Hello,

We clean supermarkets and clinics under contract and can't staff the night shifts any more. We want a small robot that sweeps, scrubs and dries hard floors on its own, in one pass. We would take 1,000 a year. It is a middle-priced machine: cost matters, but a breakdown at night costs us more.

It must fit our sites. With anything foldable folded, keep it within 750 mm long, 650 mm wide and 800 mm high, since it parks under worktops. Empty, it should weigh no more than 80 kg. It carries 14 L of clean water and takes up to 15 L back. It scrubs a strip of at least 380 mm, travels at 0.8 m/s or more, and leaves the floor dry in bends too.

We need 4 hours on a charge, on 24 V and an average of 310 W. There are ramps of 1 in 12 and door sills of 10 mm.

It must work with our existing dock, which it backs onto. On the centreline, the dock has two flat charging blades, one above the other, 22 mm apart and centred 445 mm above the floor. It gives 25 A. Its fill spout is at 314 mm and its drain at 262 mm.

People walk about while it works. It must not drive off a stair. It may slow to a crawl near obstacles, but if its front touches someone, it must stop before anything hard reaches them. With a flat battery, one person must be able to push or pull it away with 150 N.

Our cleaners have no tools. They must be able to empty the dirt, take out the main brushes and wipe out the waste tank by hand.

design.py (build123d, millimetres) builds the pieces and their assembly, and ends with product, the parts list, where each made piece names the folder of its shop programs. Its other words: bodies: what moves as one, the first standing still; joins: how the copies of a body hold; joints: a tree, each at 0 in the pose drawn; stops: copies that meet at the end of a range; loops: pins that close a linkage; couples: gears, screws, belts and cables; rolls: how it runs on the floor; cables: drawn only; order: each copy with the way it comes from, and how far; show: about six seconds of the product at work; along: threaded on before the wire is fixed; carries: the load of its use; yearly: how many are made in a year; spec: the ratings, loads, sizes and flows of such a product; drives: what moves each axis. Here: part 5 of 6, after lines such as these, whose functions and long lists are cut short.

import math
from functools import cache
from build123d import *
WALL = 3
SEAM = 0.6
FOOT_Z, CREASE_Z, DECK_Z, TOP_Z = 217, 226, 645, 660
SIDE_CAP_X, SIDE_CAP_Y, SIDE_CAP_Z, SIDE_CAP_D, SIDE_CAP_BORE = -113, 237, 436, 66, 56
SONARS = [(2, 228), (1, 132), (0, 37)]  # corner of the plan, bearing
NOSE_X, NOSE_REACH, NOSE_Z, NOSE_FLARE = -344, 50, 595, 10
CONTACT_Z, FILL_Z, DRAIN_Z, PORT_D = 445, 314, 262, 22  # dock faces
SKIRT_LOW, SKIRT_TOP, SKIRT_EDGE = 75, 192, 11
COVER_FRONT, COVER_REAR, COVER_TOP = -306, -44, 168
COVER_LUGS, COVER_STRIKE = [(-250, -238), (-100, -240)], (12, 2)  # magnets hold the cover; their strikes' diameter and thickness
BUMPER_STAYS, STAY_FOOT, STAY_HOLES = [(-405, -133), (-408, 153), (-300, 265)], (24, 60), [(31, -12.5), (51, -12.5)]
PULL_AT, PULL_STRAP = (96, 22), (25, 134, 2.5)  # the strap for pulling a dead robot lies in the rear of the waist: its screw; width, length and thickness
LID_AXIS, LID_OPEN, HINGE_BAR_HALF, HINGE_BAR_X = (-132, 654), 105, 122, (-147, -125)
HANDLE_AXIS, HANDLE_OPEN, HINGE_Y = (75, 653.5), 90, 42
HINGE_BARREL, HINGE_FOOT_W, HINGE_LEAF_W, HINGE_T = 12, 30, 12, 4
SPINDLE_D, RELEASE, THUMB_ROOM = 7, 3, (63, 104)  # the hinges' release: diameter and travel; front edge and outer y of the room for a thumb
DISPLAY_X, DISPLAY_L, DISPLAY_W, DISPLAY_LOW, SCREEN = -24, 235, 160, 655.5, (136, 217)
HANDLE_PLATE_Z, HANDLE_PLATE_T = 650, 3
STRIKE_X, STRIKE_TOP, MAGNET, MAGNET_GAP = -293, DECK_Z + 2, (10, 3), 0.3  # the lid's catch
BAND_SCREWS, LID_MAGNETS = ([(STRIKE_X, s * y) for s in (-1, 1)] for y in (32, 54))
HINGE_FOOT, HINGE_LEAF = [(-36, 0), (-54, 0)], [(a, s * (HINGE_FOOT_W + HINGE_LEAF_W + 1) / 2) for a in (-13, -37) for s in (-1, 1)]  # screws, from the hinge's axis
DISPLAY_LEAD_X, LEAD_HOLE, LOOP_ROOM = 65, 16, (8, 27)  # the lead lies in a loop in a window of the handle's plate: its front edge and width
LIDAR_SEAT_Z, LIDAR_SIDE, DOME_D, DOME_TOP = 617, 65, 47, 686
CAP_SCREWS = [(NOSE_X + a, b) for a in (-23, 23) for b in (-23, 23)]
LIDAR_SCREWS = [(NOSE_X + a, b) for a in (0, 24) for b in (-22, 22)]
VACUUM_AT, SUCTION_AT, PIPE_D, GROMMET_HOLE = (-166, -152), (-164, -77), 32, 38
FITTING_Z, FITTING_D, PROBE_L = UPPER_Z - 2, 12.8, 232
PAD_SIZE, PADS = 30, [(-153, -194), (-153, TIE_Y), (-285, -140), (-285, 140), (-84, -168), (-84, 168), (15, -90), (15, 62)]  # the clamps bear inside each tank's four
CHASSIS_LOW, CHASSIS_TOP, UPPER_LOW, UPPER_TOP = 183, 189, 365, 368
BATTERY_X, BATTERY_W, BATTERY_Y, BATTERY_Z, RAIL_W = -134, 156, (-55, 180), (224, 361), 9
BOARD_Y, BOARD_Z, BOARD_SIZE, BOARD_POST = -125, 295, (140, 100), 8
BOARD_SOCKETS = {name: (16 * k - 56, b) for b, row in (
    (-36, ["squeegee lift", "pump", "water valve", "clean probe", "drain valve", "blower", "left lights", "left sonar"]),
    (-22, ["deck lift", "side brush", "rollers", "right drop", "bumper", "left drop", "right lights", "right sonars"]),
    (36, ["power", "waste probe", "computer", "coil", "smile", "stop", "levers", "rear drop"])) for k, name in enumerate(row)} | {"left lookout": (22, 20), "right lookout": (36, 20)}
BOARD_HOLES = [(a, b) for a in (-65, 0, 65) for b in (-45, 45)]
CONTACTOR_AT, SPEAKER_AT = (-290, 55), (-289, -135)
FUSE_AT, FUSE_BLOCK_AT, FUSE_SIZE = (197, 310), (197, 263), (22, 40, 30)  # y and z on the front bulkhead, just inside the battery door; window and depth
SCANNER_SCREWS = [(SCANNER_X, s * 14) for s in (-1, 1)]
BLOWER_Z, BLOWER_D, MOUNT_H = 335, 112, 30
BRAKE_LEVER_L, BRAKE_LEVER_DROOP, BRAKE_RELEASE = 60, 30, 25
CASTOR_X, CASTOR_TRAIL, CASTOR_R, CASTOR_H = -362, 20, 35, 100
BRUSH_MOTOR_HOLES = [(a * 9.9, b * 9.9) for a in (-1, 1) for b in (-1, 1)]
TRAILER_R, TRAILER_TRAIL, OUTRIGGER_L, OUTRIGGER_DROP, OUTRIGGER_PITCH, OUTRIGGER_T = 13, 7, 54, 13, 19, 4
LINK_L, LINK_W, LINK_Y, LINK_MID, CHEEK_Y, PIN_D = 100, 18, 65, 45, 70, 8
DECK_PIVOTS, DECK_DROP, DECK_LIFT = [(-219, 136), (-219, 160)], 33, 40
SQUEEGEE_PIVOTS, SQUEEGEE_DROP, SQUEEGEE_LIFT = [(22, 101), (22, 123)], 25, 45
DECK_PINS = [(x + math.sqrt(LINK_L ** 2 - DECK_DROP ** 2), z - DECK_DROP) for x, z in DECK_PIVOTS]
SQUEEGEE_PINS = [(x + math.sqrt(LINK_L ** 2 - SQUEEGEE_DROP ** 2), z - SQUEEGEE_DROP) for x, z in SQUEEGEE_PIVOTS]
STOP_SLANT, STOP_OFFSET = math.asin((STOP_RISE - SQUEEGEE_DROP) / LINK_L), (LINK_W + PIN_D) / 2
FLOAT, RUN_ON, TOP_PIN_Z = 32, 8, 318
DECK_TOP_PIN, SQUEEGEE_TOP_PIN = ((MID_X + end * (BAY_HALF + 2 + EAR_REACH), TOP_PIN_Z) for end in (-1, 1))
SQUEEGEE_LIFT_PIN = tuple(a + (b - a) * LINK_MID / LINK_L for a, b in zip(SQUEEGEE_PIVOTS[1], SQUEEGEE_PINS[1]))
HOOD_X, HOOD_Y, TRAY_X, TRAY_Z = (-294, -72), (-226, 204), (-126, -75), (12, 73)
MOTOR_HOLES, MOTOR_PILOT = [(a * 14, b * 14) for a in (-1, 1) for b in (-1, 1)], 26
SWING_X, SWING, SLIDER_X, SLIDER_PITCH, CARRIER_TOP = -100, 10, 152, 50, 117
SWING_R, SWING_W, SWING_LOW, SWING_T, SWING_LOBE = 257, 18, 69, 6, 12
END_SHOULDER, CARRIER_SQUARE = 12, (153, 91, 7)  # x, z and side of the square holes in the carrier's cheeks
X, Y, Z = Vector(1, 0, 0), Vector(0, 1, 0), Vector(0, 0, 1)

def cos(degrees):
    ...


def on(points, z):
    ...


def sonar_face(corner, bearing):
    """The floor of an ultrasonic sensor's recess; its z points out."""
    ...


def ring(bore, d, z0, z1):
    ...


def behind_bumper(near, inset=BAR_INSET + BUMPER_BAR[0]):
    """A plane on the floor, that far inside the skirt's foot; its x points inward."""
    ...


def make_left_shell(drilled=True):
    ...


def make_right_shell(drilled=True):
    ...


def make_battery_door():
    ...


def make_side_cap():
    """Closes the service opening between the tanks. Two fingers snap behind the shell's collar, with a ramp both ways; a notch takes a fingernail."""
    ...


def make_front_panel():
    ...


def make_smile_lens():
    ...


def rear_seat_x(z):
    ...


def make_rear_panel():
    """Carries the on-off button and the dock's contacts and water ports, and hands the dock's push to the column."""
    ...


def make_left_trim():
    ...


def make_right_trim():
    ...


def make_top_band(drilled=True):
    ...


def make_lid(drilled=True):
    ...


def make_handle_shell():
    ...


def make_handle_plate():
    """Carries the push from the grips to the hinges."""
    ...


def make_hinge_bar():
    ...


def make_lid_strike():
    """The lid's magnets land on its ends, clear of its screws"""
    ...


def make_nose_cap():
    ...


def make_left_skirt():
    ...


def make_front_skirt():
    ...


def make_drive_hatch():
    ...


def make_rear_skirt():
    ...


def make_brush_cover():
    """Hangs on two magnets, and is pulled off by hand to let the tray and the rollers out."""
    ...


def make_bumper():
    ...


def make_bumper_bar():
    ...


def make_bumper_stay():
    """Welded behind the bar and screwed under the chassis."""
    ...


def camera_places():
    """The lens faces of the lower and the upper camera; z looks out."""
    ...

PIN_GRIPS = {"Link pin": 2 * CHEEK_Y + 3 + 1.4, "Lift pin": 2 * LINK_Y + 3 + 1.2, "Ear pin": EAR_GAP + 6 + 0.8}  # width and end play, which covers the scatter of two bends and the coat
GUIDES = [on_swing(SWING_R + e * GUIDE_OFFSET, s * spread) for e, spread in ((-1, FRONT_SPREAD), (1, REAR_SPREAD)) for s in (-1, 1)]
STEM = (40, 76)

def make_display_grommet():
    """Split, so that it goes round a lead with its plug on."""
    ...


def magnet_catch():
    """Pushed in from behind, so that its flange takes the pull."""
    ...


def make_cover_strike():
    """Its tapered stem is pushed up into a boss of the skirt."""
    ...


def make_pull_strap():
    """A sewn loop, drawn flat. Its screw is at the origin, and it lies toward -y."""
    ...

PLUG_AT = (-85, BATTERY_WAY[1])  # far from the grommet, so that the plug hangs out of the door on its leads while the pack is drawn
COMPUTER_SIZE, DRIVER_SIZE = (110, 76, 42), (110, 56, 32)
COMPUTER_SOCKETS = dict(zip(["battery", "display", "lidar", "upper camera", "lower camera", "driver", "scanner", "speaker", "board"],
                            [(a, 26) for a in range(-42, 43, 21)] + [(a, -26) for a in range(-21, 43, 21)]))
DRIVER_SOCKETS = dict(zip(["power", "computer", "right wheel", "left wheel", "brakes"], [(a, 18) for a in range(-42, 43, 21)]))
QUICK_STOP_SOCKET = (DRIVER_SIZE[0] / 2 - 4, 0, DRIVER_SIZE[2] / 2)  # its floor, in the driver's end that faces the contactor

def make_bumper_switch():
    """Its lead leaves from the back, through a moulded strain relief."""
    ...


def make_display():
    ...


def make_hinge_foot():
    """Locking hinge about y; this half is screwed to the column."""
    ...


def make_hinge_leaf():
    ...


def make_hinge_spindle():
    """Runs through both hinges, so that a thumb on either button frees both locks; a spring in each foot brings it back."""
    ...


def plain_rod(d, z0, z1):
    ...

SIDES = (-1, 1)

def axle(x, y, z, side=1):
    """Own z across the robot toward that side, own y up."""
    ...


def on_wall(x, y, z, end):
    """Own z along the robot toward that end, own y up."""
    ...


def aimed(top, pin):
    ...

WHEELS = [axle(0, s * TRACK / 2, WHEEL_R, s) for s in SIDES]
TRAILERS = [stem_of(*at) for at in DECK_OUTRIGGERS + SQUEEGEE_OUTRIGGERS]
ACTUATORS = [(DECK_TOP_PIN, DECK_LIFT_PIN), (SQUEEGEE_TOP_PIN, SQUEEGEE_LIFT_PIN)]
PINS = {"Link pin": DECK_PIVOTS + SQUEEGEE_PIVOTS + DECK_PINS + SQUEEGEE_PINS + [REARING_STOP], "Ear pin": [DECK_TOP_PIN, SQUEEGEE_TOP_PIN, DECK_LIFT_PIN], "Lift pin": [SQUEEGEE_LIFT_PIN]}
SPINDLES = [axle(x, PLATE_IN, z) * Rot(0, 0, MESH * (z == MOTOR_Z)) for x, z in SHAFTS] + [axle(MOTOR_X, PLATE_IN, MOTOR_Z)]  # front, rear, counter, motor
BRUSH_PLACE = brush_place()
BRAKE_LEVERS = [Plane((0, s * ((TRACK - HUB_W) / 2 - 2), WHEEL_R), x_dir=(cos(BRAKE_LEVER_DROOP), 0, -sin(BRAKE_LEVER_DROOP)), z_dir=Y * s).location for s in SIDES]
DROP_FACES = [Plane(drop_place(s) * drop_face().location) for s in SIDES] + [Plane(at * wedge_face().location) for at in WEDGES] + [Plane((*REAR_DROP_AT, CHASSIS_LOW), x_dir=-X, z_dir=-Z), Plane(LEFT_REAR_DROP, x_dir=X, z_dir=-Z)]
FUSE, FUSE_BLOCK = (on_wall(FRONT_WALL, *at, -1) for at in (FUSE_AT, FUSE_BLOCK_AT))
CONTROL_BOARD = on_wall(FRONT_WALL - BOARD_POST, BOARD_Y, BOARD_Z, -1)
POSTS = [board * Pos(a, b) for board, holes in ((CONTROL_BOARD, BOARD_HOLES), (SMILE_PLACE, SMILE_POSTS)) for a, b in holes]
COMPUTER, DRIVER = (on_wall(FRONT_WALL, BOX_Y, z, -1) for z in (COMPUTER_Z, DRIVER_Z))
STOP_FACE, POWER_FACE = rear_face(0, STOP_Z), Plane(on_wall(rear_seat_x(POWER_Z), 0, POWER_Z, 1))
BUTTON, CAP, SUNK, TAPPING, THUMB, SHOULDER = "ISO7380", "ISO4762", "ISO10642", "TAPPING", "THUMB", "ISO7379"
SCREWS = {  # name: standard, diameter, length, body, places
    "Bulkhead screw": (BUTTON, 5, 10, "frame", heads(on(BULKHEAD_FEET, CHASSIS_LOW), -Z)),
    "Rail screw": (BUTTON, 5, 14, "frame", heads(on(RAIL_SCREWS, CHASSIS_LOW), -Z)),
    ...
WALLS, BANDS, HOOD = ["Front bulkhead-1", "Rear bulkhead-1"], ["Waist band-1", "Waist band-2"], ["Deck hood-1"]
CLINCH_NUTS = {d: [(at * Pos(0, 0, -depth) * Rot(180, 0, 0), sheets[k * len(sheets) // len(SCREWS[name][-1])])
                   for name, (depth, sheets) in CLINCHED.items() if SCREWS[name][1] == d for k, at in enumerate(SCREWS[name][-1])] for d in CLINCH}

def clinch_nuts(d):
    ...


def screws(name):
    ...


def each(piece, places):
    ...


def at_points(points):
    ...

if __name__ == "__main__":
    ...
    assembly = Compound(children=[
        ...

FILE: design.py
        Pos() * make_left_skirt(),  # Left skirt-1
        Pos() * make_front_skirt(),  # Front skirt-1
        Pos() * make_drive_hatch(),  # Drive hatch-1
        Pos() * make_rear_skirt(),  # Rear skirt-1
        Pos(*PULL_AT, SKIRT_TOP) * make_pull_strap(),  # Pull strap-1
        Pos() * make_brush_cover(),  # Brush cover-1
        *each(magnet_catch(), at_points(on(COVER_LUGS, COVER_TOP - SEAM - WALL))),  # Cover magnet
        *each(make_cover_strike(), at_points(on(COVER_LUGS, COVER_TOP - SEAM))),  # Cover strike
        Pos() * make_bumper(),  # Bumper-1
        Pos() * make_bumper_bar(),  # Bumper bar-1
        *each(make_bumper_stay(), [behind_bumper(near).location for near in BUMPER_STAYS]),  # Bumper stay
        Pos() * make_bumper_switch(),  # Bumper switch-1
        Pos() * make_left_shell(),  # Left shell-1
        Pos() * make_right_shell(),  # Right shell-1
        Pos() * make_battery_door(),  # Battery door-1
        axle(SIDE_CAP_X, SIDE_CAP_Y, SIDE_CAP_Z) * make_side_cap(),  # Side cap-1
        Pos() * make_front_panel(),  # Front panel-1
        Pos() * make_smile_lens(),  # Smile lens-1
        Pos() * make_rear_panel(),  # Rear panel-1
        Pos() * make_left_trim(),  # Left trim-1
        Pos() * make_right_trim(),  # Right trim-1
        Pos() * make_top_band(),  # Top band-1
        Pos() * make_nose_cap(),  # Nose cap-1
        Pos() * make_hinge_bar(),  # Hinge bar-1
        Pos() * make_lid(),  # Lid-1
        *each(ring(0, MAGNET[0], 0, MAGNET[1]), at_points(on(LID_MAGNETS, STRIKE_TOP + MAGNET_GAP))),  # Lid magnet
        Pos(STRIKE_X, 0, DECK_Z) * make_lid_strike(),  # Lid strike-1
        Pos(DISPLAY_LEAD_X, 0, DECK_Z) * make_display_grommet(),  # Display grommet-1
        *each(plain_rod(5, 0, 20), [axle(LID_AXIS[0], s * (HINGE_BAR_HALF - 14), LID_AXIS[1], s) for s in SIDES]),  # Lid pin
        *each(make_hinge_foot(), [Pos(HANDLE_AXIS[0], s * HINGE_Y, HANDLE_AXIS[1]) for s in SIDES]),  # Hinge foot
        *each(make_hinge_leaf(), [Pos(HANDLE_AXIS[0], s * HINGE_Y, HANDLE_AXIS[1]) for s in SIDES]),  # Hinge leaf
        axle(HANDLE_AXIS[0], 0, HANDLE_AXIS[1]) * make_hinge_spindle(),  # Hinge spindle-1
        Pos() * make_handle_plate(),  # Handle plate-1
        Pos() * make_handle_shell(),  # Handle shell-1
        Pos(DISPLAY_X, 0, DISPLAY_LOW) * make_display(),  # Display-1

        *clinch_nuts(4),  # Small clinch nut
        *clinch_nuts(5),  # Middle clinch nut
        *clinch_nuts(6),  # Large clinch nut
        *screws("Bulkhead screw"),  # Bulkhead screw
        *screws("Rail screw"),  # Rail screw
        *screws("Keeper screw"),  # Keeper screw
        *screws("Scanner screw"),  # Scanner screw
        *screws("Sensor screw"),  # Sensor screw
        *screws("Wedge screw"),  # Wedge screw
        *screws("Stay screw"),  # Stay screw
        *screws("Drop screw"),  # Drop screw
        *screws("Hanger screw"),  # Hanger screw
        *screws("Castor screw"),  # Castor screw
        *screws("Stool screw"),  # Stool screw
        *screws("Brush arm screw"),  # Brush arm screw
        *screws("Brush motor screw"),  # Brush motor screw
        *screws("Brush screw"),  # Brush screw
        *screws("Clamp screw"),  # Clamp screw
        *screws("Beam screw"),  # Beam screw
        *screws("Ear screw"),  # Ear screw
        *screws("Box screw"),  # Box screw
        *screws("Floor screw"),  # Floor screw
        *screws("Valve screw"),  # Valve screw
        *screws("Board screw"),  # Board screw
        *screws("Smile screw"),  # Smile screw
        *screws("Skirt screw"),  # Skirt screw
        *screws("Pull strap screw"),  # Pull strap screw
        *screws("Band screw"),  # Band screw
        *screws("Shell screw"),  # Shell screw
        *screws("Door screw"),  # Door screw
        *screws("Panel screw"),  # Panel screw
        *screws("Deck screw"),  # Deck screw
        *screws("Mount screw"),  # Mount screw
        *screws("Blower screw"),  # Blower screw
        *screws("Column screw"),  # Column screw
        *screws("Post screw"),  # Post screw
        *screws("Foot screw"),  # Foot screw
        *screws("Leg screw"),  # Leg screw
        *screws("Well screw"),  # Well screw
        *screws("Tie screw"),  # Tie screw
        *screws("Tank screw"),  # Tank screw
        *screws("Bracket screw"),  # Bracket screw
        *screws("Camera screw"),  # Camera screw
        *screws("Lidar screw"),  # Lidar screw
        *screws("Cap screw"),  # Cap screw
        *screws("Contact screw"),  # Contact screw
        *screws("Top screw"),  # Top screw
        *screws("Hinge screw"),  # Hinge screw
        *screws("Bar screw"),  # Bar screw
        *screws("Leaf screw"),  # Leaf screw
        *screws("Handle screw"),  # Handle screw
        *screws("Hood screw"),  # Hood screw
        *screws("Deck outrigger screw"),  # Deck outrigger screw
        *screws("Gear plate screw"),  # Gear plate screw
        *screws("Motor screw"),  # Motor screw
        *screws("Belt cover screw"),  # Belt cover screw
        *screws("Side plate screw"),  # Side plate screw
        *screws("Idler screw"),  # Idler screw
        *screws("Guard screw"),  # Guard screw
        *screws("Outrigger screw"),  # Outrigger screw
        *screws("Block screw"),  # Block screw
        *screws("Swing screw"),  # Swing screw
        *screws("Rear strap screw"),  # Rear strap screw
        *screws("Front strap screw"),  # Front strap screw
        *screws("End screw"),  # End screw
        *screws("Plug screw"),  # Plug screw
    ])


# ---------------------------------------------------------------- product

GOLD, BLACK, GLOSS, SILVER, COATED = "#a3977c paint", "#18191d plastic", "#0b0c12 plastic", "#c9cacf paint", "#1c1c1e paint"
STEEL, STAINLESS, ALLOY = "mild steel S235", "stainless steel 304", "aluminium 6061-T6"
STRONG_STEEL, MAGNETIC_STAINLESS = "structural steel S355", "stainless steel 430"
MADE = {
    (STEEL, COATED): ["Chassis plate", "Front bulkhead", "Rear bulkhead", "Upper deck", "Front column", "Axle beam", "Brush arm", "Link hanger",
                      "Deck hanger", "Deck clevis", "Squeegee carrier", "Drop bracket", "Rear drop bracket", "Bumper stay"],
    (STRONG_STEEL, COATED): ["Rear column", "Column leg", "Castor stool", "Outrigger", "Bumper bar"],
    (MAGNETIC_STAINLESS, COATED): ["Deck hood", "Side plate"],
    (STEEL, "zinc steel"): ["Link yoke", "Link brace", "Actuator ear", "Slotted ear", "Battery keeper", "Tank clamp", "Camera bracket", "Lidar seat", "Lid strike"],
    (STEEL, "#6f6858 paint"): ["Waist band"],
    (STAINLESS, "#4a4a4e paint"): ["Squeegee plate", "Rear rail", "Front rail", "Suction port", "Suction snout"],
    (STAINLESS, COATED): ["Rear strap", "Front strap"],
    (STAINLESS, "stainless steel"): ["Drip bar", "Swing rail"],
    ("stainless steel 303", "stainless steel"): ["Link pin", "Ear pin", "Idler pin", "Drive stub", "Gear hub"],
    ("alloy steel 42CrMo4", "zinc steel"): ["Lift pin"],
    (ALLOY, "aluminium"): ["Axle clamp", "Gear plate", "Hair guard", "Handle plate", "Swing block", "Tie rod", "Bearing housing", "Sensor wedge"],
    (ALLOY, COATED): ["Nose cap"],
    ("aluminium 6063-T6", "aluminium"): ["Battery rail"],
    ("aluminium 6063-T6", COATED): ["Hinge bar"],
    ("ABS", GOLD): ["Left skirt", "Front skirt", "Drive hatch", "Rear skirt", "Brush cover", "Left shell", "Right shell", "Battery door", "Side cap", "Rear panel"],
    ("ABS", SILVER): ["Left trim", "Right trim"],
    ("ABS", BLACK): ["Lid", "Belt cover", "Tank cover"],
    ("PC-ABS", BLACK): ["Top band", "Handle shell"],
    ("PC-ABS", GLOSS): ["Front panel"],
    ("PC", "#e4ecff plastic"): ["Smile lens"],
    ("PP", "#c4661c plastic"): ["Debris tray"],
    ("PA6-GF30", "#d9d2b8 plastic"): ["Spur gear"],
    ("HDPE", "#d9dcd6 plastic"): ["Clean tank"],
    ("HDPE", "#5b6066 plastic"): ["Waste tank"],
    ("PVC", "grey plastic"): ["Standpipe", "Pipe collar", "Exhaust pipe"],
    ("rubber EPDM", "#3b3c44 rubber"): ["Bumper", "Tank pad", "Neck seal"],
    ("rubber NR", "#d8504c rubber"): ["Rear blade", "Front blade"],
    ("foam", "dark grey foam"): ["Filler gasket", "Lid gasket", "Muffler"],
    ("FR4", "green plastic"): ["Control board", "Smile board"],
}


def threads(points, way, d, long, male=False, pitch=None):
    pitch = pitch or {3: 0.5, 4: 0.7, 5: 0.8, 6: 1, 8: 1.25}[d]
    return [{"male": male, "d": d, "pitch": pitch, "from": list(at), "to": list(Vector(at) + way * long)} for at in points]


def unit(name, finish, material, grams, threaded=()):
    return {"bought": name, "finish": finish, "material": material, "grams": grams} | ({"threads": list(threaded)} if threaded else {})


HUB = "brushless hub motor 5 inch, 24 V 150 W, 6 N m, Hall sensors and 1024-line encoder, with spring-applied brake 8 N m, 24 V 8 W, that bites within 30 ms, and release lever with break contact"
GUIDE = "flanged guide roller 16 x 6.3, stainless, on sealed ball bearings, stud M6 x 10"
BEARING = "ball bearing S6900-2RS, 10 x 22 x 6, clearance C3, stainless, two lip seals"  # the housing's press fit closes its seat
CASTOR, TRAILER = "twin-wheel swivel castor 70, plate 54 x 54, 70 kg", "swivel castor 26, stem M8 x 36, stainless"
ROLLER_MOTOR = "brushless planetary gear motor 52 mm with driver, 24 V 120 W, 11.5:1, 260 rpm, 3.5 N m, IP65"
BRUSH_MOTOR = "side brush gear motor, 24 V 20 W, 110 rpm, 1 N m, D-shaft tapped M4"
ACTUATOR = "electric linear actuator 24 V, 300 N, 10 mm/s, stroke 50, long rear tang, self-locking, with end switches and potentiometer"
HINGE = "pair of locking torque hinges 55 mm on one push-button release spindle, stainless, each with 1.5 N m of friction and a lock at 90 degrees against 20 N m"
STOP = "emergency stop button 16 mm, latching, two break contacts, 24 V 3 A"
POWER = "latching push switch 16 mm, flat, IP65, 24 V 2 A"
CLINCH_NAMES = {4: "Small clinch nut", 5: "Middle clinch nut", 6: "Large clinch nut"}
BOUGHT = {
    "Hub stator": unit(HUB, "steel", "steel", 1550), "Hub rotor": unit(HUB, COATED, "aluminium", 1250), "Tyre": unit(HUB, "#2c2c2e rubber", "polyurethane", 200),
    "Brake lever": unit(HUB, "zinc steel", "steel", 22),
    "Guide stud": unit(GUIDE, "stainless steel", STAINLESS, 8, threads([(0, 0, 0)], Z, 6, 10, True)), "Guide roller": unit(GUIDE, "stainless steel", "stainless steel 420", 16),
    "Swing spacer": unit("spacer sleeve 5.3 x 18 x 4", "stainless steel", STAINLESS, 7),
    "Disc spring": unit("disc spring 15 x 5.2 x 0.7, free height 1.1, stainless, 510 N", "stainless steel", "stainless spring steel 301", 0.9) | {"flexible": True},
    "Castor plate": unit(CASTOR, "zinc steel", "steel", 140),
    "Castor fork": unit(CASTOR, "zinc steel", "steel", 190), "Castor wheels": unit(CASTOR, "#4b4d50 plastic", "polyurethane", 180),
    "Trailer stem": unit(TRAILER, "stainless steel", STAINLESS, 26, threads([(0, 0, STEM[1])], -Z, 8, STEM[1] - STEM[0], True)),
    "Trailer fork": unit(TRAILER, "stainless steel", STAINLESS, 20), "Trailer wheel": unit(TRAILER, "#9a9c9e plastic", "PA6", 8),
    "Star knob": unit("star knob 40, M8 through thread", "black plastic", "PA6", 22, threads([(0, 0, 0)], Z, 8, 19)),
    "Actuator case": unit(ACTUATOR, "dark grey paint", "aluminium", 345), "Actuator rod": unit(ACTUATOR, "aluminium", "aluminium", 40),
    "Link bush": unit("flanged plastic plain bush 8 x 10 x 4", "#55575a plastic", "acetal (POM)", 0.3),
    "Roller": unit("cylindrical scrubbing brush 78 x 420, nylon tufts on a PP core", "#2a2c33 plastic", "PP", 520),
    "Side brush": unit("side brush 155, nylon tufts in a PP hub", "black plastic", "PP", 70),
    "Roller motor": unit(ROLLER_MOTOR, "dark grey paint", "steel", 1250, threads(on(MOTOR_HOLES, 0), -Z, 4, 8)), "Roller motor shaft": unit(ROLLER_MOTOR, "steel", "steel C45", 40),
    "Brush motor": unit(BRUSH_MOTOR, "zinc steel", "steel", 397, threads(on(BRUSH_MOTOR_HOLES, 0), -Z, 3, 8)),
    "Brush motor shaft": unit(BRUSH_MOTOR, "steel", "steel C45", 11, threads([(0, 0, 20)], -Z, 4, 10)),
    "Bearing inner ring": unit(BEARING, "stainless steel", "stainless steel 420", 3), "Bearing outer ring": unit(BEARING, "stainless steel", "stainless steel 420", 6),
    "Pulley": unit("timing pulley HTD 5M, 20 teeth, 9 mm belt, D-bore 10", "aluminium", "aluminium", 22),
    "Belt": unit("timing belt HTD 5M, 9 wide, endless, 245 long, 49 teeth", "black rubber", "rubber", 8),
    "Pulley spacer": unit("spacer sleeve 10.2 x 13.5 x 13", "stainless steel", STAINLESS, 6),
    "Drip elbow": unit("push-in elbow, tube 8 to 8", "black plastic", "PBT", 6), "Drip plug": unit("tube end plug 6", "grey plastic", "HDPE", 0.3),
    "Blower": unit("brushless bypass vacuum blower with driver, 24 V 250 W, 16 kPa", "dark grey plastic", "aluminium and PA6", 1150),
    "Blower mount": unit("rubber buffer 15 x 30, M4 tapped both ends", "black rubber", "rubber NR", 11, threads([(0, 0, 0)], Z, 4, 8) + threads([(0, 0, MOUNT_H)], -Z, 4, 8)),
    "Blower cuff": unit("rubber pipe coupling 32 x 28, flared", "black rubber", "rubber EPDM", 13),
    "Exhaust elbow": unit("rubber pipe elbow 90 degrees, 30 to 32", "black rubber", "rubber EPDM", 40),
    **{name: unit("edge trim for plate 6, cut to length", "black rubber", "rubber EPDM", grams) for name, grams in (("Hose trim", 10), ("Lead trim", 7))},
    "Display grommet": unit("split cable grommet for a hole of 16, lead 3", "black rubber", "rubber EPDM", 1),
    "Pipe grommet": unit("push-in pipe-to-tank seal 32", "black rubber", "rubber EPDM", 9),
    "Fitting grommet": unit("top-hat tank grommet for a hole of 18, bore 12", "black rubber", "rubber EPDM", 2),
    "Hose cuff": unit("screw-on cuff for hose 25, socket 32", "black rubber", "rubber EPDM", 13),
    **dict.fromkeys(("Tray magnet", "Cover magnet"), unit("press-in round magnetic catch 10 with flange, neodymium magnet, 2 kg", "chrome", "steel", 3)),
    "Cover strike": unit("press-in steel strike 12 x 2, barbed stem 4", "zinc steel", "steel", 3),
    "Cable grommet": unit("open cable grommet for a hole of 20, bore 16", "black rubber", "rubber EPDM", 1),
    "Band grommet": unit("oval cable grommet for a slot of 30 x 18", "black rubber", "rubber EPDM", 1),
    "Float valve": unit("float ball shut-off with foam filter, for pipe 32", "white plastic", "PP", 30),
    "Offset bend": unit("solvent-weld offset bend for pipe 32, offset 52", "grey plastic", "PVC", 40), "Inlet elbow": unit("push-fit elbow 90 degrees for pipe 32", "white plastic", "PP", 14),
    "Debris basket": unit("push-on strainer basket 0.5 L, mesh 2, for pipe 32", "white plastic", "PP", 42),
    "Tank fitting": unit("push-in tank fitting with strainer, barb 7", "white plastic", "acetal (POM)", 5),
    "Waste outlet": unit("spin-weld tank outlet 30, flush, with two barbs 12.5, bore 10", "black plastic", "HDPE", 12),

    "Level probe": unit(f"capacitive level sensor {PROBE_L}, 5 V", "black plastic", "PP", 30),
    "Filler cap": unit("vented push-in filler cap 40 with grip bar", "blue rubber", "TPE", 16),
    "Water pump": unit("diaphragm pump 24 V 10 W, 0.4 L/min", "black plastic", "PP and steel", 260),
    "Water valve": unit("solenoid valve 24 V 5 W, normally shut, bore 4", "black plastic", "PA6 and steel", 110),
    "Drain valve": unit("motorised ball valve 24 V 5 W, shuts without power, full bore 10", "black plastic", "PA6 and steel", 190),
    **{name: unit(f"panel water coupling M22, shut until docked, push-in elbow {tube}", "black plastic", "acetal (POM)", 10, threads([(0, 0, 0)], -Z, PORT_D, 12, True, 1.5))
       for name, tube in (("Fill port", 8), ("Drain port", 14))},
    "Port nut": unit("lock nut M22 x 1.5, nylon", "black plastic", "PA6", 2, threads([(0, 0, 0)], Z, PORT_D, 5, False, 1.5)),
    "Hose clip": unit("self-adhesive hose clip 14", "black plastic", "PA6", 3), "Drain plug": unit("drain hose cap with self-adhesive holder", "black plastic", "PA6", 20),
    "Battery": unit("LiFePO4 battery pack 24 V 52 Ah with protection board, thermistor and enable input", "#25303c paint", "steel-cased cells", 11000),
    "Battery plug": unit("keyed battery plug, 2 poles, CAN and enable, 60 A", "yellow plastic", "PA6", 25),
    "Main fuse": unit("snap-in panel fuse holder with hinged cover, a 50 A main fuse, a 10 A branch fuse and a negative stud, 32 V", "black plastic", "PBT", 45), "Contactor": unit("two-pole DC contactor with covered stud terminals and an auxiliary contact, 24 V 80 A, coil 3 W, drop-out 50 ms with a diode", "black plastic", "PBT", 190),
    "Fuse block": unit("snap-in panel blade fuse block with hinged cover and negative bus, 32 V, fuses of 30, 15 and 10 A", "black plastic", "PBT", 90),
    "Speaker": unit("boxed speaker 4 ohm 3 W", "black plastic", "ABS", 45),
    "Pull strap": unit("sewn pull loop 134 x 25 x 2.5, polyester webbing, with an eyelet of 5.5", "black plastic", "polyester", 9),
    "Computer": unit("fanless navigation computer with Wi-Fi, 4G and inertial unit, 24 V 25 W", "dark grey paint", "aluminium", 620),
    "Wheel driver": unit("two-channel hub motor driver, 24 V, 15 A and 30 A peak, two brake outputs, CAN, and an isolated quick-stop input that acts within 5 ms", "black paint", "aluminium", 320),
    "Lidar": unit("3D lidar, 360 degrees, 24 V 7 W, Ethernet", "#14161c plastic", "aluminium", 265,
                  threads([(x - NOSE_X, y, TOP_Z - 3 - LIDAR_SEAT_Z) for x, y in CAP_SCREWS], -Z, 3, 6) + threads([(x - NOSE_X, y, 0) for x, y in LIDAR_SCREWS], Z, 3, 6)),
    "Scanner": unit("2D lidar 44 mm, 5 V 1.5 W", "black plastic", "PC", 50, threads([(0, y, 0) for _, y in SCANNER_SCREWS], Z, 3, 6)),
    "Camera": unit("depth camera 90 x 25 x 25, USB 5 V 2.5 W", "#23252b plastic", "aluminium", 75, threads([(s * 22.5, 0, -25) for s in SIDES], Z, 3, 6)),
    "Sonar": unit("sealed ultrasonic sensor, two eyes, 5 V", "#4c4a44 plastic", "ABS", 14),
    "Drop sensor": unit("time-of-flight drop sensor 5 V, range 1200, IP65", "black plastic", "ABS", 8),
    "Bumper switch": unit("safety tape switch 13 x 610, 24 V, closes at 2 N, with an end-of-line resistor of 8k2", "black rubber", "PVC", 27),
    "Waist light": unit("blue LED light strip in a silicone diffuser 6 x 20, 24 V 2 W", "#3f86ff plastic", "silicone", 22),
    "Display": unit("10.1 inch touch display, 5 V 5 W", "#0e1116 plastic", "glass", 330),
    "Hinge spindle": unit(HINGE, "stainless steel", STAINLESS, 50),
    "Hinge foot": unit(HINGE, "black paint", STAINLESS, 78), "Hinge leaf": unit(HINGE, "black paint", STAINLESS, 45, threads(on(HINGE_LEAF, HANDLE_PLATE_Z - HANDLE_AXIS[1]), -Z, 4, HINGE_T)),
    "Stop switch": unit(STOP, "yellow plastic", "PA6", 10, threads([(0, 0, 0)], -Z, 16, 14, True, 1)), "Stop button": unit(STOP, "red plastic", "PA6", 4),
    "Power switch": unit(POWER, "stainless steel", STAINLESS, 14, threads([(0, 0, 0)], -Z, 16, 14, True, 1)), "Power button": unit(POWER, "stainless steel", STAINLESS, 3),
    "Switch nut": unit("panel nut M16 x 1", "black plastic", "PA6", 1, threads([(0, 0, 0)], Z, 16, 3, False, 1)),
    "Charge contacts": unit("docking contact block with blocking diode, 2 poles, 30 V 30 A", "black plastic", "PBT and copper", 90, threads([(s * 31, 0, -WALL) for s in SIDES], -Z, 4, 6)),
    **dict.fromkeys(("Thumb screw", "Side plate screw"), unit("knurled thumb screw M4 x 10", "stainless steel", STAINLESS, 7, threads([(0, 0, 0)], -Z, 4, 10, True))),
    "End screw": unit(f"shoulder screw ISO 7379, 6.5 x {END_SHOULDER}, M5", "stainless steel", STAINLESS, 7, threads([(0, 0, 0)], -Z, 5, 9.5, True)),
    "Pin clip": {"bought": "DIN6799 6"}, "Shaft clip": {"bought": "DIN6799 8"}, "Stem nut": {"bought": "ISO4035 M8"},
    **{name: {"bought": f"CLINCH M{d}"} for d, name in CLINCH_NAMES.items()}, "Board post": {"bought": f"STANDOFF M3x{BOARD_POST + 2}"}, "Castor nut": {"bought": "ISO7040 M5"},
    "Lid pin": {"bought": "ISO2338 5x20"}, "Lid magnet": {"bought": "MAGNET 10x3"},
} | {name: {"bought": f"{standard} {'M' * (standard != TAPPING)}{d}x{long}", "finish": "stainless steel"} for name, (standard, d, long, _, _) in SCREWS.items() if standard not in (THUMB, SHOULDER)}


def nos(name, *numbers):
    return [f"{name}-{n}" for n in numbers or (1,)]


def ones(*names):
    return [f"{name}-1" for name in names]


def pinned(name, *numbers):
    """Pins with their clips."""
    before = sum(len(PINS[other]) for other in list(PINS)[:list(PINS).index(name)])
    return nos(name, *numbers) + nos("Pin clip", *[2 * (before + n) - k for n in numbers for k in (1, 0)])


def yoke(n):
    return nos("Link yoke", n) + nos("Link brace", n) + nos("Link bush", *range(4 * n - 3, 4 * n + 1))


def spindle(n, *more):
    return nos("Pulley", n) + nos("Shaft clip", n) + list(more)


def stub(n):
    return nos("Drive stub", n) + nos("Bearing inner ring", 2 * n - 1, 2 * n)


def outrigger(*numbers):
    return [name for part in ("Outrigger", "Trailer stem", "Stem nut") for name in nos(part, *numbers)]


INSERTS = [(f"{CLINCH_NAMES[d]}-{n}", at, sheet) for d, nuts in CLINCH_NUTS.items() for n, (at, sheet) in enumerate(nuts, 1)]
INSERTS += [(f"Board post-{n}", at * Rot(180, 0, 0), WALLS[0] if n <= len(BOARD_HOLES) else "Lidar seat-1") for n, at in enumerate(POSTS, 1)]
BODIES = {
    "frame": [],
    "left wheel": ones("Hub rotor", "Tyre"), "right wheel": ["Hub rotor-2", "Tyre-2"], "castor fork": ones("Castor fork"), "castor wheels": ones("Castor wheels"),
    "side brush": ones("Brush motor shaft", "Side brush"),
    "left brake lever": ones("Brake lever"), "right brake lever": ["Brake lever-2"],
    "deck lower link": yoke(1), "deck upper link": yoke(2), "deck actuator": ones("Actuator case") + pinned("Ear pin", 1), "deck rod": ones("Actuator rod"),
    "deck": ones("Deck hood", "Deck clevis", "Gear plate", "Side plate", "Hair guard", "Belt cover", "Roller motor", "Drip bar", "Drip plug", "Drip elbow") + nos("Belt", 1, 2) + nos("Idler pin", 1, 2)
    + nos("Bearing housing", 1, 2, 3) + nos("Bearing outer ring", *range(1, 7)) + nos("Bearing inner ring", 7, 8) + nos("Actuator ear", 1, 2) + pinned("Link pin", 5, 6) + pinned("Ear pin", 3) + outrigger(1, 2)
    + [name for name, _, sheet in INSERTS if sheet in HOOD],
    "front roller": spindle(1, *stub(1), "Roller-1", "Pulley spacer-1", "Bearing outer ring-7"), "rear roller": spindle(2, *stub(2), "Roller-2", "Pulley spacer-2", "Bearing outer ring-8"),
    "counter shaft": spindle(3, *stub(3), "Spur gear-1", "Gear hub-1"), "motor shaft": spindle(4, "Roller motor shaft-1", "Spur gear-2", "Gear hub-2"),
    "tray": ones("Debris tray", "Tray magnet"),
    "squeegee lower link": yoke(3), "squeegee upper link": yoke(4) + pinned("Lift pin", 1),
    "squeegee actuator": ["Actuator case-2"] + pinned("Ear pin", 2), "squeegee rod": ["Actuator rod-2"],
    "carrier": ones("Squeegee carrier", "Swing block") + nos("Guide stud", 1, 2, 3, 4) + pinned("Link pin", 7, 8),
    **{f"guide roller {n}": nos("Guide roller", n) for n in range(1, 5)},
    "squeegee": ones("Squeegee plate", "Rear rail", "Rear blade", "Rear strap", "Front rail", "Front blade", "Front strap", "Suction port", "Suction snout", "Swing rail")
    + nos("Swing spacer", 1, 2) + nos("Disc spring", 1, 2) + nos("Star knob", 1, 2) + outrigger(3, 4),
    **{f"trailer {part} {n}": nos(f"Trailer {part}", n) for n in range(1, 5) for part in ("fork", "wheel")},
    "lid": ones("Lid") + nos("Lid magnet", 1, 2), "handle": ones("Handle plate", "Handle shell", "Display") + nos("Hinge leaf", 1, 2),
    "handle release": ones("Hinge spindle"), "stop button": ones("Stop button"), "power button": ones("Power button"),
}
for screw_name, (*_, body_name, screw_places) in SCREWS.items():
    if body_name != "frame":
        BODIES[body_name] += nos(screw_name, *range(1, len(screw_places) + 1))


def hinge(name, parent, child, at, axis=Y, **more):
    return {"name": name, "type": "hinge", "on": parent, "moves": child, "at": list(at), "axis": list(axis)} | more


def mid(point):
    return [point[0], 0, point[1]]


def lift(name, actuator, stroke, play):
    """The top pin hangs at the foot of its slots. On the floor the rod runs on and the pin rides up in them."""
    top, pin = actuator
    way = (Vector(mid(top)) - Vector(mid(pin))).normalized()
    return [{"name": f"{name} float", "type": "turn-slide", "on": "frame", "moves": f"{name} actuator", "at": mid(top), "axis": [0, 0, 1], "about": [0, 1, 0],
             "range": {"slide": [0, play]}, "after": {f"{name} lift": 0}, "holds_by": "load"},
            {"name": f"{name} lift", "type": "slide", "on": f"{name} actuator", "moves": f"{name} rod", "at": mid(pin), "axis": list(way), "range": [-RUN_ON, stroke],
             "after": {f"{name} float.slide": 0}}]


STOPPED_PIN = Vector(mid(SQUEEGEE_PIVOTS[1])) + Vector(math.cos(STOP_SLANT), 0, math.sin(STOP_SLANT)) * LINK_MID
SQUEEGEE_FLOAT = round(STOPPED_PIN.Z + math.sqrt(math.dist(*ACTUATORS[1]) ** 2 - (STOPPED_PIN.X - SQUEEGEE_TOP_PIN[0]) ** 2) - TOP_PIN_Z, 1)
SQUEEGEE_STROKE = round(SQUEEGEE_LIFT * LINK_MID / LINK_L * cos(aimed(*ACTUATORS[1])) - 0.5)
JOINTS = [
    *[hinge(f"{side} wheel", "frame", f"{side} wheel", at.position) for side, at in zip(("left", "right"), WHEELS)],
    hinge("castor swivel", "frame", "castor fork", (CASTOR_X, 0, CASTOR_H - 10), Z), hinge("castor roll", "castor fork", "castor wheels", (CASTOR_X + CASTOR_TRAIL, 0, CASTOR_R)),
    *[hinge(f"{side} brake lever", "frame", f"{side} brake lever", at.position, -Y, range=[0, BRAKE_RELEASE], holds_by=[f"Brake lever-{n}", f"Hub stator-{n}"])
      for n, (side, at) in enumerate(zip(("left", "right"), BRAKE_LEVERS), 1)],
    hinge("side brush", "frame", "side brush", BRUSH_PLACE.position, Plane(BRUSH_PLACE).z_dir),
    *lift("deck", ACTUATORS[0], DECK_LIFT, FLOAT), *lift("squeegee", ACTUATORS[1], SQUEEGEE_STROKE, SQUEEGEE_FLOAT),
    *[hinge(f"{name} {level} link", "frame", f"{name} {level} link", mid(at)) for name, pivots in (("deck", DECK_PIVOTS), ("squeegee", SQUEEGEE_PIVOTS)) for level, at in zip(("lower", "upper"), pivots)],
    hinge("deck pin", "deck lower link", "deck", mid(DECK_PINS[0])), hinge("carrier pin", "squeegee lower link", "carrier", mid(SQUEEGEE_PINS[0])),
    *[hinge(name, "deck", name, at.position) for name, at in zip(("front roller", "rear roller", "counter shaft", "motor shaft"), SPINDLES)],
    {"name": "tray", "type": "slide", "on": "deck", "moves": "tray", "at": [sum(TRAY_X) / 2, 0, TRAY_Z[0]], "axis": [0, -1, 0], "range": [0, 400], "comes_out": True, "holds_by": ["Tray magnet-1", "Deck hood-1"]},
    hinge("squeegee swing", "carrier", "squeegee", (SWING_X, 0, SWING_LOW), Z, range=[-SWING, SWING], holds_by="load"),
    *[hinge(f"guide roller {n}", "carrier", f"guide roller {n}", (*at, SWING_LOW), Z) for n, at in enumerate(GUIDES, 1)],
    *[joint for n, ((x, y), parent) in enumerate(zip(TRAILERS, ("deck", "deck", "squeegee", "squeegee")), 1)
      for joint in (hinge(f"trailer swivel {n}", parent, f"trailer fork {n}", (x, y, STEM[0] - 6), Z), hinge(f"trailer roll {n}", f"trailer fork {n}", f"trailer wheel {n}", (x + TRAILER_TRAIL, y, TRAILER_R)))],
    hinge("lid", "frame", "lid", mid(LID_AXIS), range=[0, LID_OPEN], holds_by="hand"),  # only on its way: shut, two magnets hold it; open, it leans on its stop past centre
    hinge("handle", "frame", "handle", mid(HANDLE_AXIS), range=[0, HANDLE_OPEN], holds_by=["Hinge leaf-1", "Hinge foot-1"]),  # raised, it locks, and takes a push or pull of 200 N
    {"name": "handle release", "type": "slide", "on": "frame", "moves": "handle release", "at": mid(HANDLE_AXIS), "axis": [0, 1, 0], "range": [-RELEASE, RELEASE], "holds_by": ["Hinge spindle-1", "Hinge foot-1"]},
    {"name": "stop button", "type": "slide", "on": "frame", "moves": "stop button", "at": list(STOP_FACE.origin), "axis": list(-STOP_FACE.z_dir), "range": [0, 3], "holds_by": ["Stop button-1", "Stop switch-1"]},
    {"name": "power button", "type": "slide", "on": "frame", "moves": "power button", "at": list(POWER_FACE.origin), "axis": [-1, 0, 0], "range": [0, 4], "holds_by": ["Power button-1", "Power switch-1"]},
]
FITTINGS = ["Level probe-1", "Tank fitting-1", "Tank fitting-2", "Level probe-2"]
JOINS = [
    *[[name, "Squeegee plate-1", "weld"] for name in ones("Rear rail", "Front rail", "Suction port", "Suction snout")],  # TIG, all along, so that the seams are airtight
    *[[name, sheet, "press"] for name, _, sheet in INSERTS],
    *[[f"Link bush-{n}", f"Link yoke-{(n + 3) // 4}", "press"] for n in range(1, 17)],
    *[[f"Bearing outer ring-{n}", f"Bearing housing-{(n + 1) // 2}" if n < 7 else f"Roller-{n - 6}", "press"] for n in range(1, 9)],
    *[[f"Bearing housing-{n}", "Gear plate-1", "press"] for n in (1, 2, 3)], *[[f"Link brace-{n}", f"Link yoke-{n}", "weld"] for n in range(1, 5)],
    ["Drip bar-1", "Gear plate-1", "glue"], ["Drip plug-1", "Drip bar-1", "press"], ["Drip elbow-1", "Drip bar-1", "press"], ["Tray magnet-1", "Debris tray-1", "press"],
    *[[f"Pipe grommet-{n}", other, "press"] for n in (1, 2) for other in ("Waste tank-1", f"Standpipe-{n}")],
    ["Float valve-1", "Offset bend-1", "press"], ["Inlet elbow-1", "Offset bend-2", "press"], ["Debris basket-1", "Inlet elbow-1", "press"],
    *[[f"{name}-{n}", f"Standpipe-{n}", "glue"] for name in ("Pipe collar", "Offset bend") for n in (1, 2)], ["Waste outlet-1", "Waste tank-1", "weld"],  # spin-welded
    *[[f"Spur gear-{n}", f"Gear hub-{n}", "overmould"] for n in (1, 2)],
    *[[f"Fitting grommet-{n}", other, "press"] for n, fitting in enumerate(FITTINGS, 1) for other in ("Waste tank-1" if n == 1 else "Clean tank-1", fitting)],
    ["Filler cap-1", "Top band-1", "snap"], ["Filler gasket-1", "Top band-1", "glue"], ["Neck seal-1", "Top band-1", "glue"], ["Display grommet-1", "Top band-1", "snap"],
    ["Hose cuff-1", "Standpipe-2", "press"], ["Lid magnet-1", "Lid-1", "glue"], ["Lid magnet-2", "Lid-1", "glue"],
    ["Blower cuff-1", "Blower-1", "press"], ["Exhaust elbow-1", "Blower-1", "press"], ["Battery plug-1", "Battery-1", "press"],
    ["Pipe grommet-3", "Chassis plate-1", "press"], ["Pipe grommet-3", "Exhaust pipe-1", "press"], ["Muffler-1", "Exhaust pipe-1", "press"],
    ["Hose trim-1", "Chassis plate-1", "snap"], ["Lead trim-1", "Chassis plate-1", "snap"],
    *[join for n in (1, 2) for join in ([f"Cover strike-{n}", "Left skirt-1", "press"], [f"Cover magnet-{n}", "Brush cover-1", "press"], [f"Cover magnet-{n}", f"Cover strike-{n}", "magnet"])],
    ["Cable grommet-1", "Front bulkhead-1", "snap"], ["Cable grommet-2", "Front bulkhead-1", "snap"], ["Cable grommet-3", "Rear bulkhead-1", "snap"],
    ["Lid gasket-1", "Tank cover-1", "glue"], ["Lid gasket-1", "Waste tank-1", "rests"], ["Main fuse-1", "Front bulkhead-1", "snap"], ["Fuse block-1", "Front bulkhead-1", "snap"],
    *[[name, "Upper deck-1", "glue"] for name in nos("Tank pad", *range(1, len(PADS) + 1))],
    *[[f"{name}-{n}", f"Waist band-{2 - n % 2}", how] for name, how in (("Waist light", "glue"), ("Band grommet", "snap")) for n in range(1, 5)],
    ["Sonar-1", "Left shell-1", "glue"], ["Sonar-2", "Right shell-1", "glue"], ["Sonar-3", "Right shell-1", "glue"], ["Side cap-1", "Right shell-1", "snap"],
    *[[name, "Rear panel-1", "glue"] for name in ("Hose clip-1", "Hose clip-2", "Drain plug-1")], ["Smile lens-1", "Front panel-1", "glue"],
    ["Left trim-1", "Top band-1", "glue"], ["Right trim-1", "Top band-1", "glue"], ["Display-1", "Handle shell-1", "glue"],
    *[[f"Bumper stay-{n}", "Bumper bar-1", "weld"] for n in (1, 2, 3)], ["Bumper-1", "Bumper bar-1", "snap"], ["Bumper switch-1", "Bumper bar-1", "glue"],
    ["Lid pin-1", "Hinge bar-1", "press"], ["Lid pin-2", "Hinge bar-1", "press"],
]


def put(copies, way=None, travel=0):
    return {"put": copies if isinstance(copies, list) else [copies if copies[0] == "@" or copies[-1].isdigit() else f"{copies}-1"]} | ({"from": list(way), "travel": travel} if way else {})


def lead_in(copy, *moves):
    return put(copy) | {"path": [list(move) for move in moves]}


def group(name, way, travel, *steps):
    """Built aside, then brought in as one."""
    return [{"group": name, "steps": list(steps)}, put("@" + name, way, travel)]


def drive(name, *numbers):
    """The steps for the screws of that name, one for each direction."""
    *_, long, _, places = SCREWS[name]
    ways = {}
    for n in numbers or range(1, len(places) + 1):
        ways.setdefault(tuple(round(v, 5) for v in Plane(places[n - 1]).z_dir), []).append(f"{name}-{n}")
    return [put(copies, way, long + 2) for way, copies in ways.items()]


def clinched(sheet):
    """The steps that lay a sheet down and press its nuts and posts in."""
    ways = {}
    for name, at, host in INSERTS:
        if host == sheet:
            ways.setdefault((tuple(round(v) for v in Plane(at).z_dir), 12 if "post" in name else 4), []).append(name)
    return [put(sheet)] + [put(copies, *move) for move, copies in ways.items()]


def pin_in(name, *numbers, then=None):
    """then: the way out, for a pin that is still enclosed when it has left its holes."""
    copies, travel = pinned(name, *numbers), PIN_GRIPS[name] + 10
    pins, clips = copies[:len(numbers)], copies[len(numbers):]
    return [lead_in(pins, Y * travel, then), put(clips, then.normalized(), then.length)] if then else [put(pins, Y, travel), put(clips, -X, 12)]


def yoke_in(n, way, travel):
    bushes = yoke(n)[2:]
    return group(f"yoke {n}", way, travel, put(f"Link yoke-{n}"), put(f"Link brace-{n}", -Z, 30), put(bushes[:2], -Y, 8), put(bushes[2:], Y, 8))


def trailer_in(n):
    return [put(f"Outrigger-{n}", Z, 20), *group(f"trailer {n}", -Z, 40, put([f"Trailer {part}-{n}" for part in ("stem", "fork", "wheel")]), put(f"Stem nut-{n}", Z, 35))]


def sensor_in(n):
    return [put(f"Drop sensor-{n}", DROP_FACES[n - 1].z_dir, 10), *drive("Sensor screw", 2 * n - 1, 2 * n)]


def band_in(n, name, way):
    return group(name, way, 250, *clinched(BANDS[n - 1]), put(f"Sensor wedge-{n}", -X, 10), *drive("Wedge screw", 2 * n - 1, 2 * n), *sensor_in(n + 2))


def bearing(n):
    return nos("Bearing inner ring", n) + nos("Bearing outer ring", n)


CLIP_WAYS = [-Plane(at).y_dir for at in SPINDLES]
BRUSH_AXES = Plane(BRUSH_PLACE)
ORDER = [
    put("Chassis plate"), put(ones("Hose trim", "Lead trim"), Z, 10), put("Pipe grommet-3", -Z, 15), put("Exhaust pipe", Z, 40), put("Muffler", -Z, 30),
    *group("front wall", Z, 20, *clinched(WALLS[0])), *group("rear wall", Z, 20, *clinched(WALLS[1])), *drive("Bulkhead screw"),
    put(nos("Cable grommet", 1, 2), -X, 10), put("Cable grommet-3", X, 10), put(ones("Main fuse", "Fuse block"), X, 40),
    *group("battery bay", Z, 200, put("Battery keeper-1"), put(nos("Battery rail", 1, 2), Y, 20), *drive("Keeper screw")), *drive("Rail screw"),
    put("Scanner", Z, 20), *drive("Scanner screw"),
    *sensor_in(5), *group("rear drop sensor", -Z, 40, put("Rear drop bracket"), *sensor_in(6)), *drive("Drop screw", 5, 6),
    put(ones("Link hanger", "Deck hanger"), -Z, 20), *drive("Hanger screw"),
    *yoke_in(2, -Z, 110), *yoke_in(1, -Z, 80), *yoke_in(4, -Z, 80), *yoke_in(3, -Z, 60), *pin_in("Link pin", 1, 2, 3, 4, 9),
    *group("deck", -Z, 90,
           *clinched("Deck hood-1"), put(["Deck clevis-1", "Actuator ear-1", "Actuator ear-2"], Z, 20), *drive("Hood screw"), *trailer_in(1), *trailer_in(2), *drive("Deck outrigger screw"),
           *group("roller drive", Y, 140, put("Gear plate"), put(nos("Bearing housing", 1, 2, 3), -Y, 20), *[put(bearing(n), Y if n % 2 == 0 else -Y, 20) for n in range(1, 7)],
                  put(nos("Drive stub", 1, 2, 3), -Y, 70),
                  put(ones("Roller motor", "Roller motor shaft"), -Y, 50), *drive("Motor screw")),
           *drive("Gear plate screw"), put(nos("Pulley spacer", 1, 2), Y, 40), *[step for n in (1, 2) for step in group(f"gear {n}", Y, 40, put(f"Gear hub-{n}"), put(f"Spur gear-{n}", Y, 15))],
           *[step for n in (1, 2) for step in group(f"belt {n}", Y, 25, put(nos("Pulley", n, n + 2)), put(f"Belt-{n}") | {"in_place": "wound"})],  # laid round its pulleys by hand
           *[put(f"Shaft clip-{n}", way, 15) for n, way in enumerate(CLIP_WAYS, 1)],
           put("Belt cover", Y, 35), *drive("Belt cover screw"), put("Drip bar", -Y, 470), put("Drip plug", -Y, 12), put("Drip elbow", Y, 15),
           *[step for n in (1, 2) for step in group(f"roller {n}", -Y, 440, put(f"Roller-{n}"), put(bearing(n + 6), -Y, 12))],
           *group("idler plate", -Y, 25, put("Side plate"), put("Hair guard", Y, 10), *drive("Guard screw"), put(nos("Idler pin", 1, 2), Y, 10), *drive("Idler screw")), *drive("Side plate screw")),
    *pin_in("Link pin", 5, 6),
    *group("squeegee", X, 120,
           put("Squeegee plate"), put("Rear rail", -Z, 20), put("Front rail", -Z, 20), put("Suction port", Z, 20), put("Suction snout", -Z, 60),
           put("Rear blade", X, 30), put("Rear strap", X, 30), *drive("Rear strap screw"), put("Front blade", -X, 30), put("Front strap", -X, 30), *drive("Front strap screw"),
           *trailer_in(3), *trailer_in(4), *drive("Outrigger screw"), put(nos("Star knob", 1, 2), Z, 25), *drive("End screw"), *drive("Plug screw"), put(nos("Swing spacer", 1, 2), Z, 10),
           *group("swing", Z, 30, put("Swing rail"), *[put([f"Guide stud-{n}", f"Guide roller-{n}"], X * (1 if n > 2 else -1), 15) for n in range(1, 5)], put("Swing block", Z, 20)),
           put(nos("Disc spring", 1, 2), Z, 10), *drive("Swing screw"), put("Squeegee carrier", Z, 60), *drive("Block screw")),
    *pin_in("Link pin", 7, 8),
    put(ones("Actuator case", "Actuator rod"), Z, 250), put(["Actuator case-2", "Actuator rod-2"]) | {"path": [list((Vector(mid(SQUEEGEE_TOP_PIN)) - Vector(mid(SQUEEGEE_LIFT_PIN))) * 0.2), [0, 0, 220]]},
    put(nos("Slotted ear", 1, 2), -X, 160), put(nos("Slotted ear", 3, 4), X, 170), *drive("Ear screw"),
    *pin_in("Ear pin", 1, then=-X * 200), *pin_in("Ear pin", 2, then=X * 200), *pin_in("Ear pin", 3), *pin_in("Lift pin", 1),
    *group("axle", -Z, 140, *clinched("Axle beam-1"), *[put([f"{part}-{n}" for part in ("Hub stator", "Hub rotor", "Tyre", "Brake lever")], -Z, 80) for n in (1, 2)], put(nos("Axle clamp", 1, 2), -Z, 30), *drive("Clamp screw")),
    *drive("Beam screw"),
    *group("castor", -Z, 190, put("Castor stool"), put(ones("Castor plate", "Castor fork", "Castor wheels"), -Z, 20),
           put(nos("Castor nut", 1, 2), -X, 40), put(nos("Castor nut", 3, 4), X, 40), *drive("Castor screw")), *drive("Stool screw"),
    *group("brush drive", -X, 80, put("Brush arm"), lead_in(ones("Brush motor", "Brush motor shaft"), BRUSH_AXES.z_dir * 22, BRUSH_AXES.y_dir * 60), *drive("Brush motor screw")), *drive("Brush arm screw"),
    put(ones("Computer", "Wheel driver"), -X, 20), *drive("Box screw"), put("Control board", -X, 20), *drive("Board screw"),
    put(ones("Contactor", "Speaker"), Z, 200), *drive("Floor screw"), put(ones("Water pump", "Water valve", "Drain valve"), X, 120), *drive("Valve screw"),
    *group("left skirt", -Y, 300, put("Left skirt"), put(nos("Cover strike", 1, 2), -Z, 15)), put("Front skirt", -X, 200), put("Rear skirt", Y, 300), put("Drive hatch", Y, 100), *drive("Skirt screw"),
    put("Pull strap", Z, 20), *drive("Pull strap screw"),
    *group("brush cover", -Y, 40, put("Brush cover"), put(nos("Cover magnet", 1, 2), -Z, 10)),
    *group("bumper", -Z, 190, put("Bumper bar"), *[put(f"Bumper stay-{n}", behind_bumper(near).x_dir, 20) for n, near in enumerate(BUMPER_STAYS, 1)],
           put("Bumper switch", -X, 160), put("Bumper", -X, 180)), *drive("Stay screw"),
    *[step for n in (1, 2) for step in group(f"drop sensor {n}", -Z, 190, put(f"Drop bracket-{n}"), *sensor_in(n))], *drive("Drop screw", 1, 2, 3, 4),
    put("Side brush", -BRUSH_AXES.z_dir, 25), *drive("Brush screw"),
    *band_in(1, "left band", -Y), *band_in(2, "right band", Y), *drive("Band screw"),
    *[put(nos(name, *numbers), way, 100) for name in ("Band grommet", "Waist light") for numbers, way in (((1, 2), -X), ((3, 4), X))],
    put(nos("Column leg", 1, 2), Z, 30), *drive("Foot screw"),
    *group("upper deck", Z, 200, *clinched("Upper deck-1"), put(nos("Tie rod", 1, 2), Z, 10), *drive("Tie screw"), put(nos("Blower mount", 1, 2, 3), -Z, 10), *drive("Mount screw"),
           *group("blower", -Z, 50, put("Blower"), put("Blower cuff", Z, 20), put("Exhaust elbow", X, 25)), *drive("Blower screw"),
           put(nos("Tank pad", *range(1, len(PADS) + 1)), Z, 10)),
    *drive("Deck screw"),
    *group("waste tank", Z, 300, put("Waste tank"), put(nos("Pipe grommet", 1, 2) + ones("Fitting grommet", "Waste outlet"), -Z, 20),
           *[step for n in (1, 2) for step in group(f"standpipe {n}", -Z, 250, put(f"Standpipe-{n}"), put(f"Pipe collar-{n}", -Z, 25))], put(FITTINGS[:1], -Z, 250), put("Hose cuff", -Z, 20),
           lead_in("Offset bend-1", Z * 18, (-35, 60, 0), Z * 170), lead_in("Offset bend-2", Z * 18, (-37, 30, 0), Z * 170),
           put(ones("Float valve", "Inlet elbow"), Z, 90), lead_in("Debris basket", Y * 14, Z * 100)),
    *group("clean tank", Z, 300, put("Clean tank"), put(nos("Fitting grommet", 2, 3, 4), -Z, 20), put(FITTINGS[1:], -Z, 250)),
    put(nos("Tank clamp", 1, 2), Z, 15), *drive("Tank screw"),
    *group("sensor column", -X, 80, *clinched("Front column-1"),
           *group("cameras", -X, 40, *clinched("Camera bracket-1"), put("Camera-1", -X, 10), put("Camera-2", camera_places()[1].z_dir, 10), *drive("Camera screw")),
           *group("lidar", -X, 40, *clinched("Lidar seat-1"), put("Lidar", Z, 10), *drive("Lidar screw"), put("Smile board", -X, 10), *drive("Smile screw")),
           *drive("Bracket screw")),
    *group("rear post", X, 60, *clinched("Rear column-1")), *drive("Column screw"), *drive("Post screw"), *drive("Leg screw"),
    *group("face", -X, 100, put("Front panel"), put("Smile lens", X, 80)),
    *group("dock panel", X, 80, put("Rear panel"), put("Charge contacts", -X, 20), *drive("Contact screw"), put(ones("Fill port", "Drain port"), X, 35), put(nos("Port nut", 1, 2), -X, 30),
           put(ones("Power switch", "Power button"), X, 40), put("Switch nut-2", -X, 35),
           put(["Hose clip-1", "Hose clip-2", "Drain plug-1"], X, 10)),
    *drive("Panel screw"), *drive("Well screw"),
    *group("left side", -Y, 200, put("Left shell"), put("Sonar-1", -sonar_face(*SONARS[0]).z_dir, 15)),
    *group("right side", Y, 200, put("Right shell"), *[put(f"Sonar-{n}", -sonar_face(*SONARS[n - 1]).z_dir, 15) for n in (2, 3)], put("Side cap", Y, 15)), *drive("Shell screw"),
    *group("top", Z, 220, put("Top band"), put(ones("Left trim", "Right trim", "Filler gasket", "Neck seal"), -Z, 15), put(ones("Stop switch", "Stop button"), STOP_FACE.z_dir, 40), put("Switch nut-1", -STOP_FACE.z_dir, 35)),
    put(ones("Lid strike", "Filler cap", "Display grommet"), Z, 20), *drive("Top screw"), put("Nose cap", Z, 40), *drive("Cap screw"),
    *group("tank cover", Z, 50, put("Tank cover"), put("Lid gasket", -Z, 50)),
    *group("lid", Z, 40, put("Lid"), put(nos("Lid magnet", 1, 2), -Z, 20), put("Hinge bar", Z, 30), *[lead_in(f"Lid pin-{n}", Y * (s * 19), -Z * 20) for n, s in ((1, -1), (2, 1))]), *drive("Bar screw"),
    *group("handle", Z, 40, put("Handle plate"), put(nos("Hinge foot", 1, 2) + nos("Hinge leaf", 1, 2) + ones("Hinge spindle"), -Z, 20), *drive("Leaf screw"), put("Handle shell", Z, 25), *drive("Handle screw")),
    *drive("Hinge screw"), put("Display", Z, 15),
    put("Battery", Y, 330), put("Battery keeper-2", Y, 80), put(nos("Thumb screw", 1, 2), Y, 15), put("Battery plug", Y, 80), put("Battery door", Y, 50), *drive("Door screw"),
    *group("tray", -Y, 480, put("Debris tray"), lead_in("Tray magnet", Y * -6, Z * 25)),
]


# ---------------------------------------------------------------- cables and hoses

def terminal(place, at, way, body="frame"):
    """Where a lead leaves a part, and which way."""
    plane = Plane(place)
    return body, plane.from_local_coords(at), plane.from_local_coords(way) - plane.origin


CONTACTOR = Pos(*CONTACTOR_AT, CHASSIS_TOP)
PLUG, BLOWER, ROLLER_DRIVE = Pos(PLUG_AT[0], BATTERY_Y[1], PLUG_AT[1]), Pos(*VACUUM_AT, BLOWER_Z), SPINDLES[3]
TERMINALS = {
    **{f"board {name}": terminal(CONTROL_BOARD, (*at, 1.6), Z) for name, at in BOARD_SOCKETS.items()},
    **{f"computer {name}": terminal(COMPUTER, (*at, COMPUTER_SIZE[2] - 4), Z) for name, at in COMPUTER_SOCKETS.items()},
    **{f"driver {name}": terminal(DRIVER, (*at, DRIVER_SIZE[2] - 4), Z) for name, at in DRIVER_SOCKETS.items()},
    "battery plus": terminal(PLUG, (-16, 11, 3), -X), "battery minus": terminal(PLUG, (-16, 17, 3), -X), "battery bus": terminal(PLUG, (-16, 12, -3), -X),
    **{f"battery enable {n}": terminal(PLUG, (-16, y, -3), -X) for n, y in ((1, 16), (2, 19))},

    **{f"power button {n}": terminal(POWER_FACE.location, (0, 7.5, z), Y) for n, z in ((1, -21), (2, -26))},
    **{f"speaker {n}": terminal(Pos(*SPEAKER_AT, CHASSIS_TOP), (x, 0, 22), Z) for n, x in ((1, -10), (2, -5))},
    **{f"computer speaker {n}": terminal(COMPUTER, Vector(*COMPUTER_SOCKETS["speaker"], COMPUTER_SIZE[2] - 4) + X * x, Z) for n, x in ((1, -1.5), (2, 1.5))},
    **{f"fuse {name}": terminal(FUSE, (x, y, FUSE_SIZE[2]), Z) for name, x, y in (("in", -6, 2), ("out", 6, -15), ("charge", 5, -5), ("return", -5, -15), ("board", 6, 5))},
    **{f"block {name}": terminal(FUSE_BLOCK, (x, y, FUSE_SIZE[2]), Z) for name, x, y in (("plus", 6, 15), ("minus", -4, 10), ("driver", -5, -3), ("rollers", 5, -14), ("blower", 6, 3))},
    **{f"board {side} lever": terminal(CONTROL_BOARD, (BOARD_SOCKETS["levers"][0] + a, BOARD_SOCKETS["levers"][1], 1.6), Z) for side, a in (("left", -2.5), ("right", 2.5))},
    **{f"board {name}": terminal(CONTROL_BOARD, (BOARD_SOCKETS["power"][0] + a, BOARD_SOCKETS["power"][1], 1.6), Z) for name, a in (("live", -3), ("switched", 3))},
    **{f"driver {side} brake": terminal(DRIVER, Vector(*DRIVER_SOCKETS["brakes"], DRIVER_SIZE[2] - 4) + X * x, Z) for side, x in (("right", -3), ("left", 3))},
    "driver quick stop": terminal(DRIVER, QUICK_STOP_SOCKET, X), "contactor coil tap": terminal(CONTACTOR, (-5, -19, 36), -Y),
    **{f"contactor {name}": terminal(CONTACTOR, (x, y, 44), Z) for name, x, y in (("plus", 9, 12), ("minus", 9, 0), ("out plus", -9, 8), ("out minus", -9, -4), ("auxiliary", 6, -12))},
    "contactor return": terminal(CONTACTOR, (15, 5, 44), Z), "contactor coil": terminal(CONTACTOR, (-10, -19, 36), -Y), "charge contacts": terminal(on_wall(rear_seat_x(CONTACT_Z), 0, CONTACT_Z, 1), (0, -21.5, -12), -Y),
    **{f"{side} {name}": terminal(at, (x, y, -86), -Z) for side, at in zip(("left", "right"), WHEELS) for name, x, y in (("hub", 0, -1.6), ("brake", 0, 3.1), ("lever", 2.9, 2.1))},
    "blower power": terminal(BLOWER, (-33, 0, -106), -X), "blower speed": terminal(BLOWER, (-33, 0, -113), -X),
    "rollers power": terminal(ROLLER_DRIVE, (25.5, 0, -100), X, "deck"), "rollers speed": terminal(ROLLER_DRIVE, (25.5, 0, -108), X, "deck"),
    "brush motor": terminal(BRUSH_PLACE, (17.5, 0, 86), X),
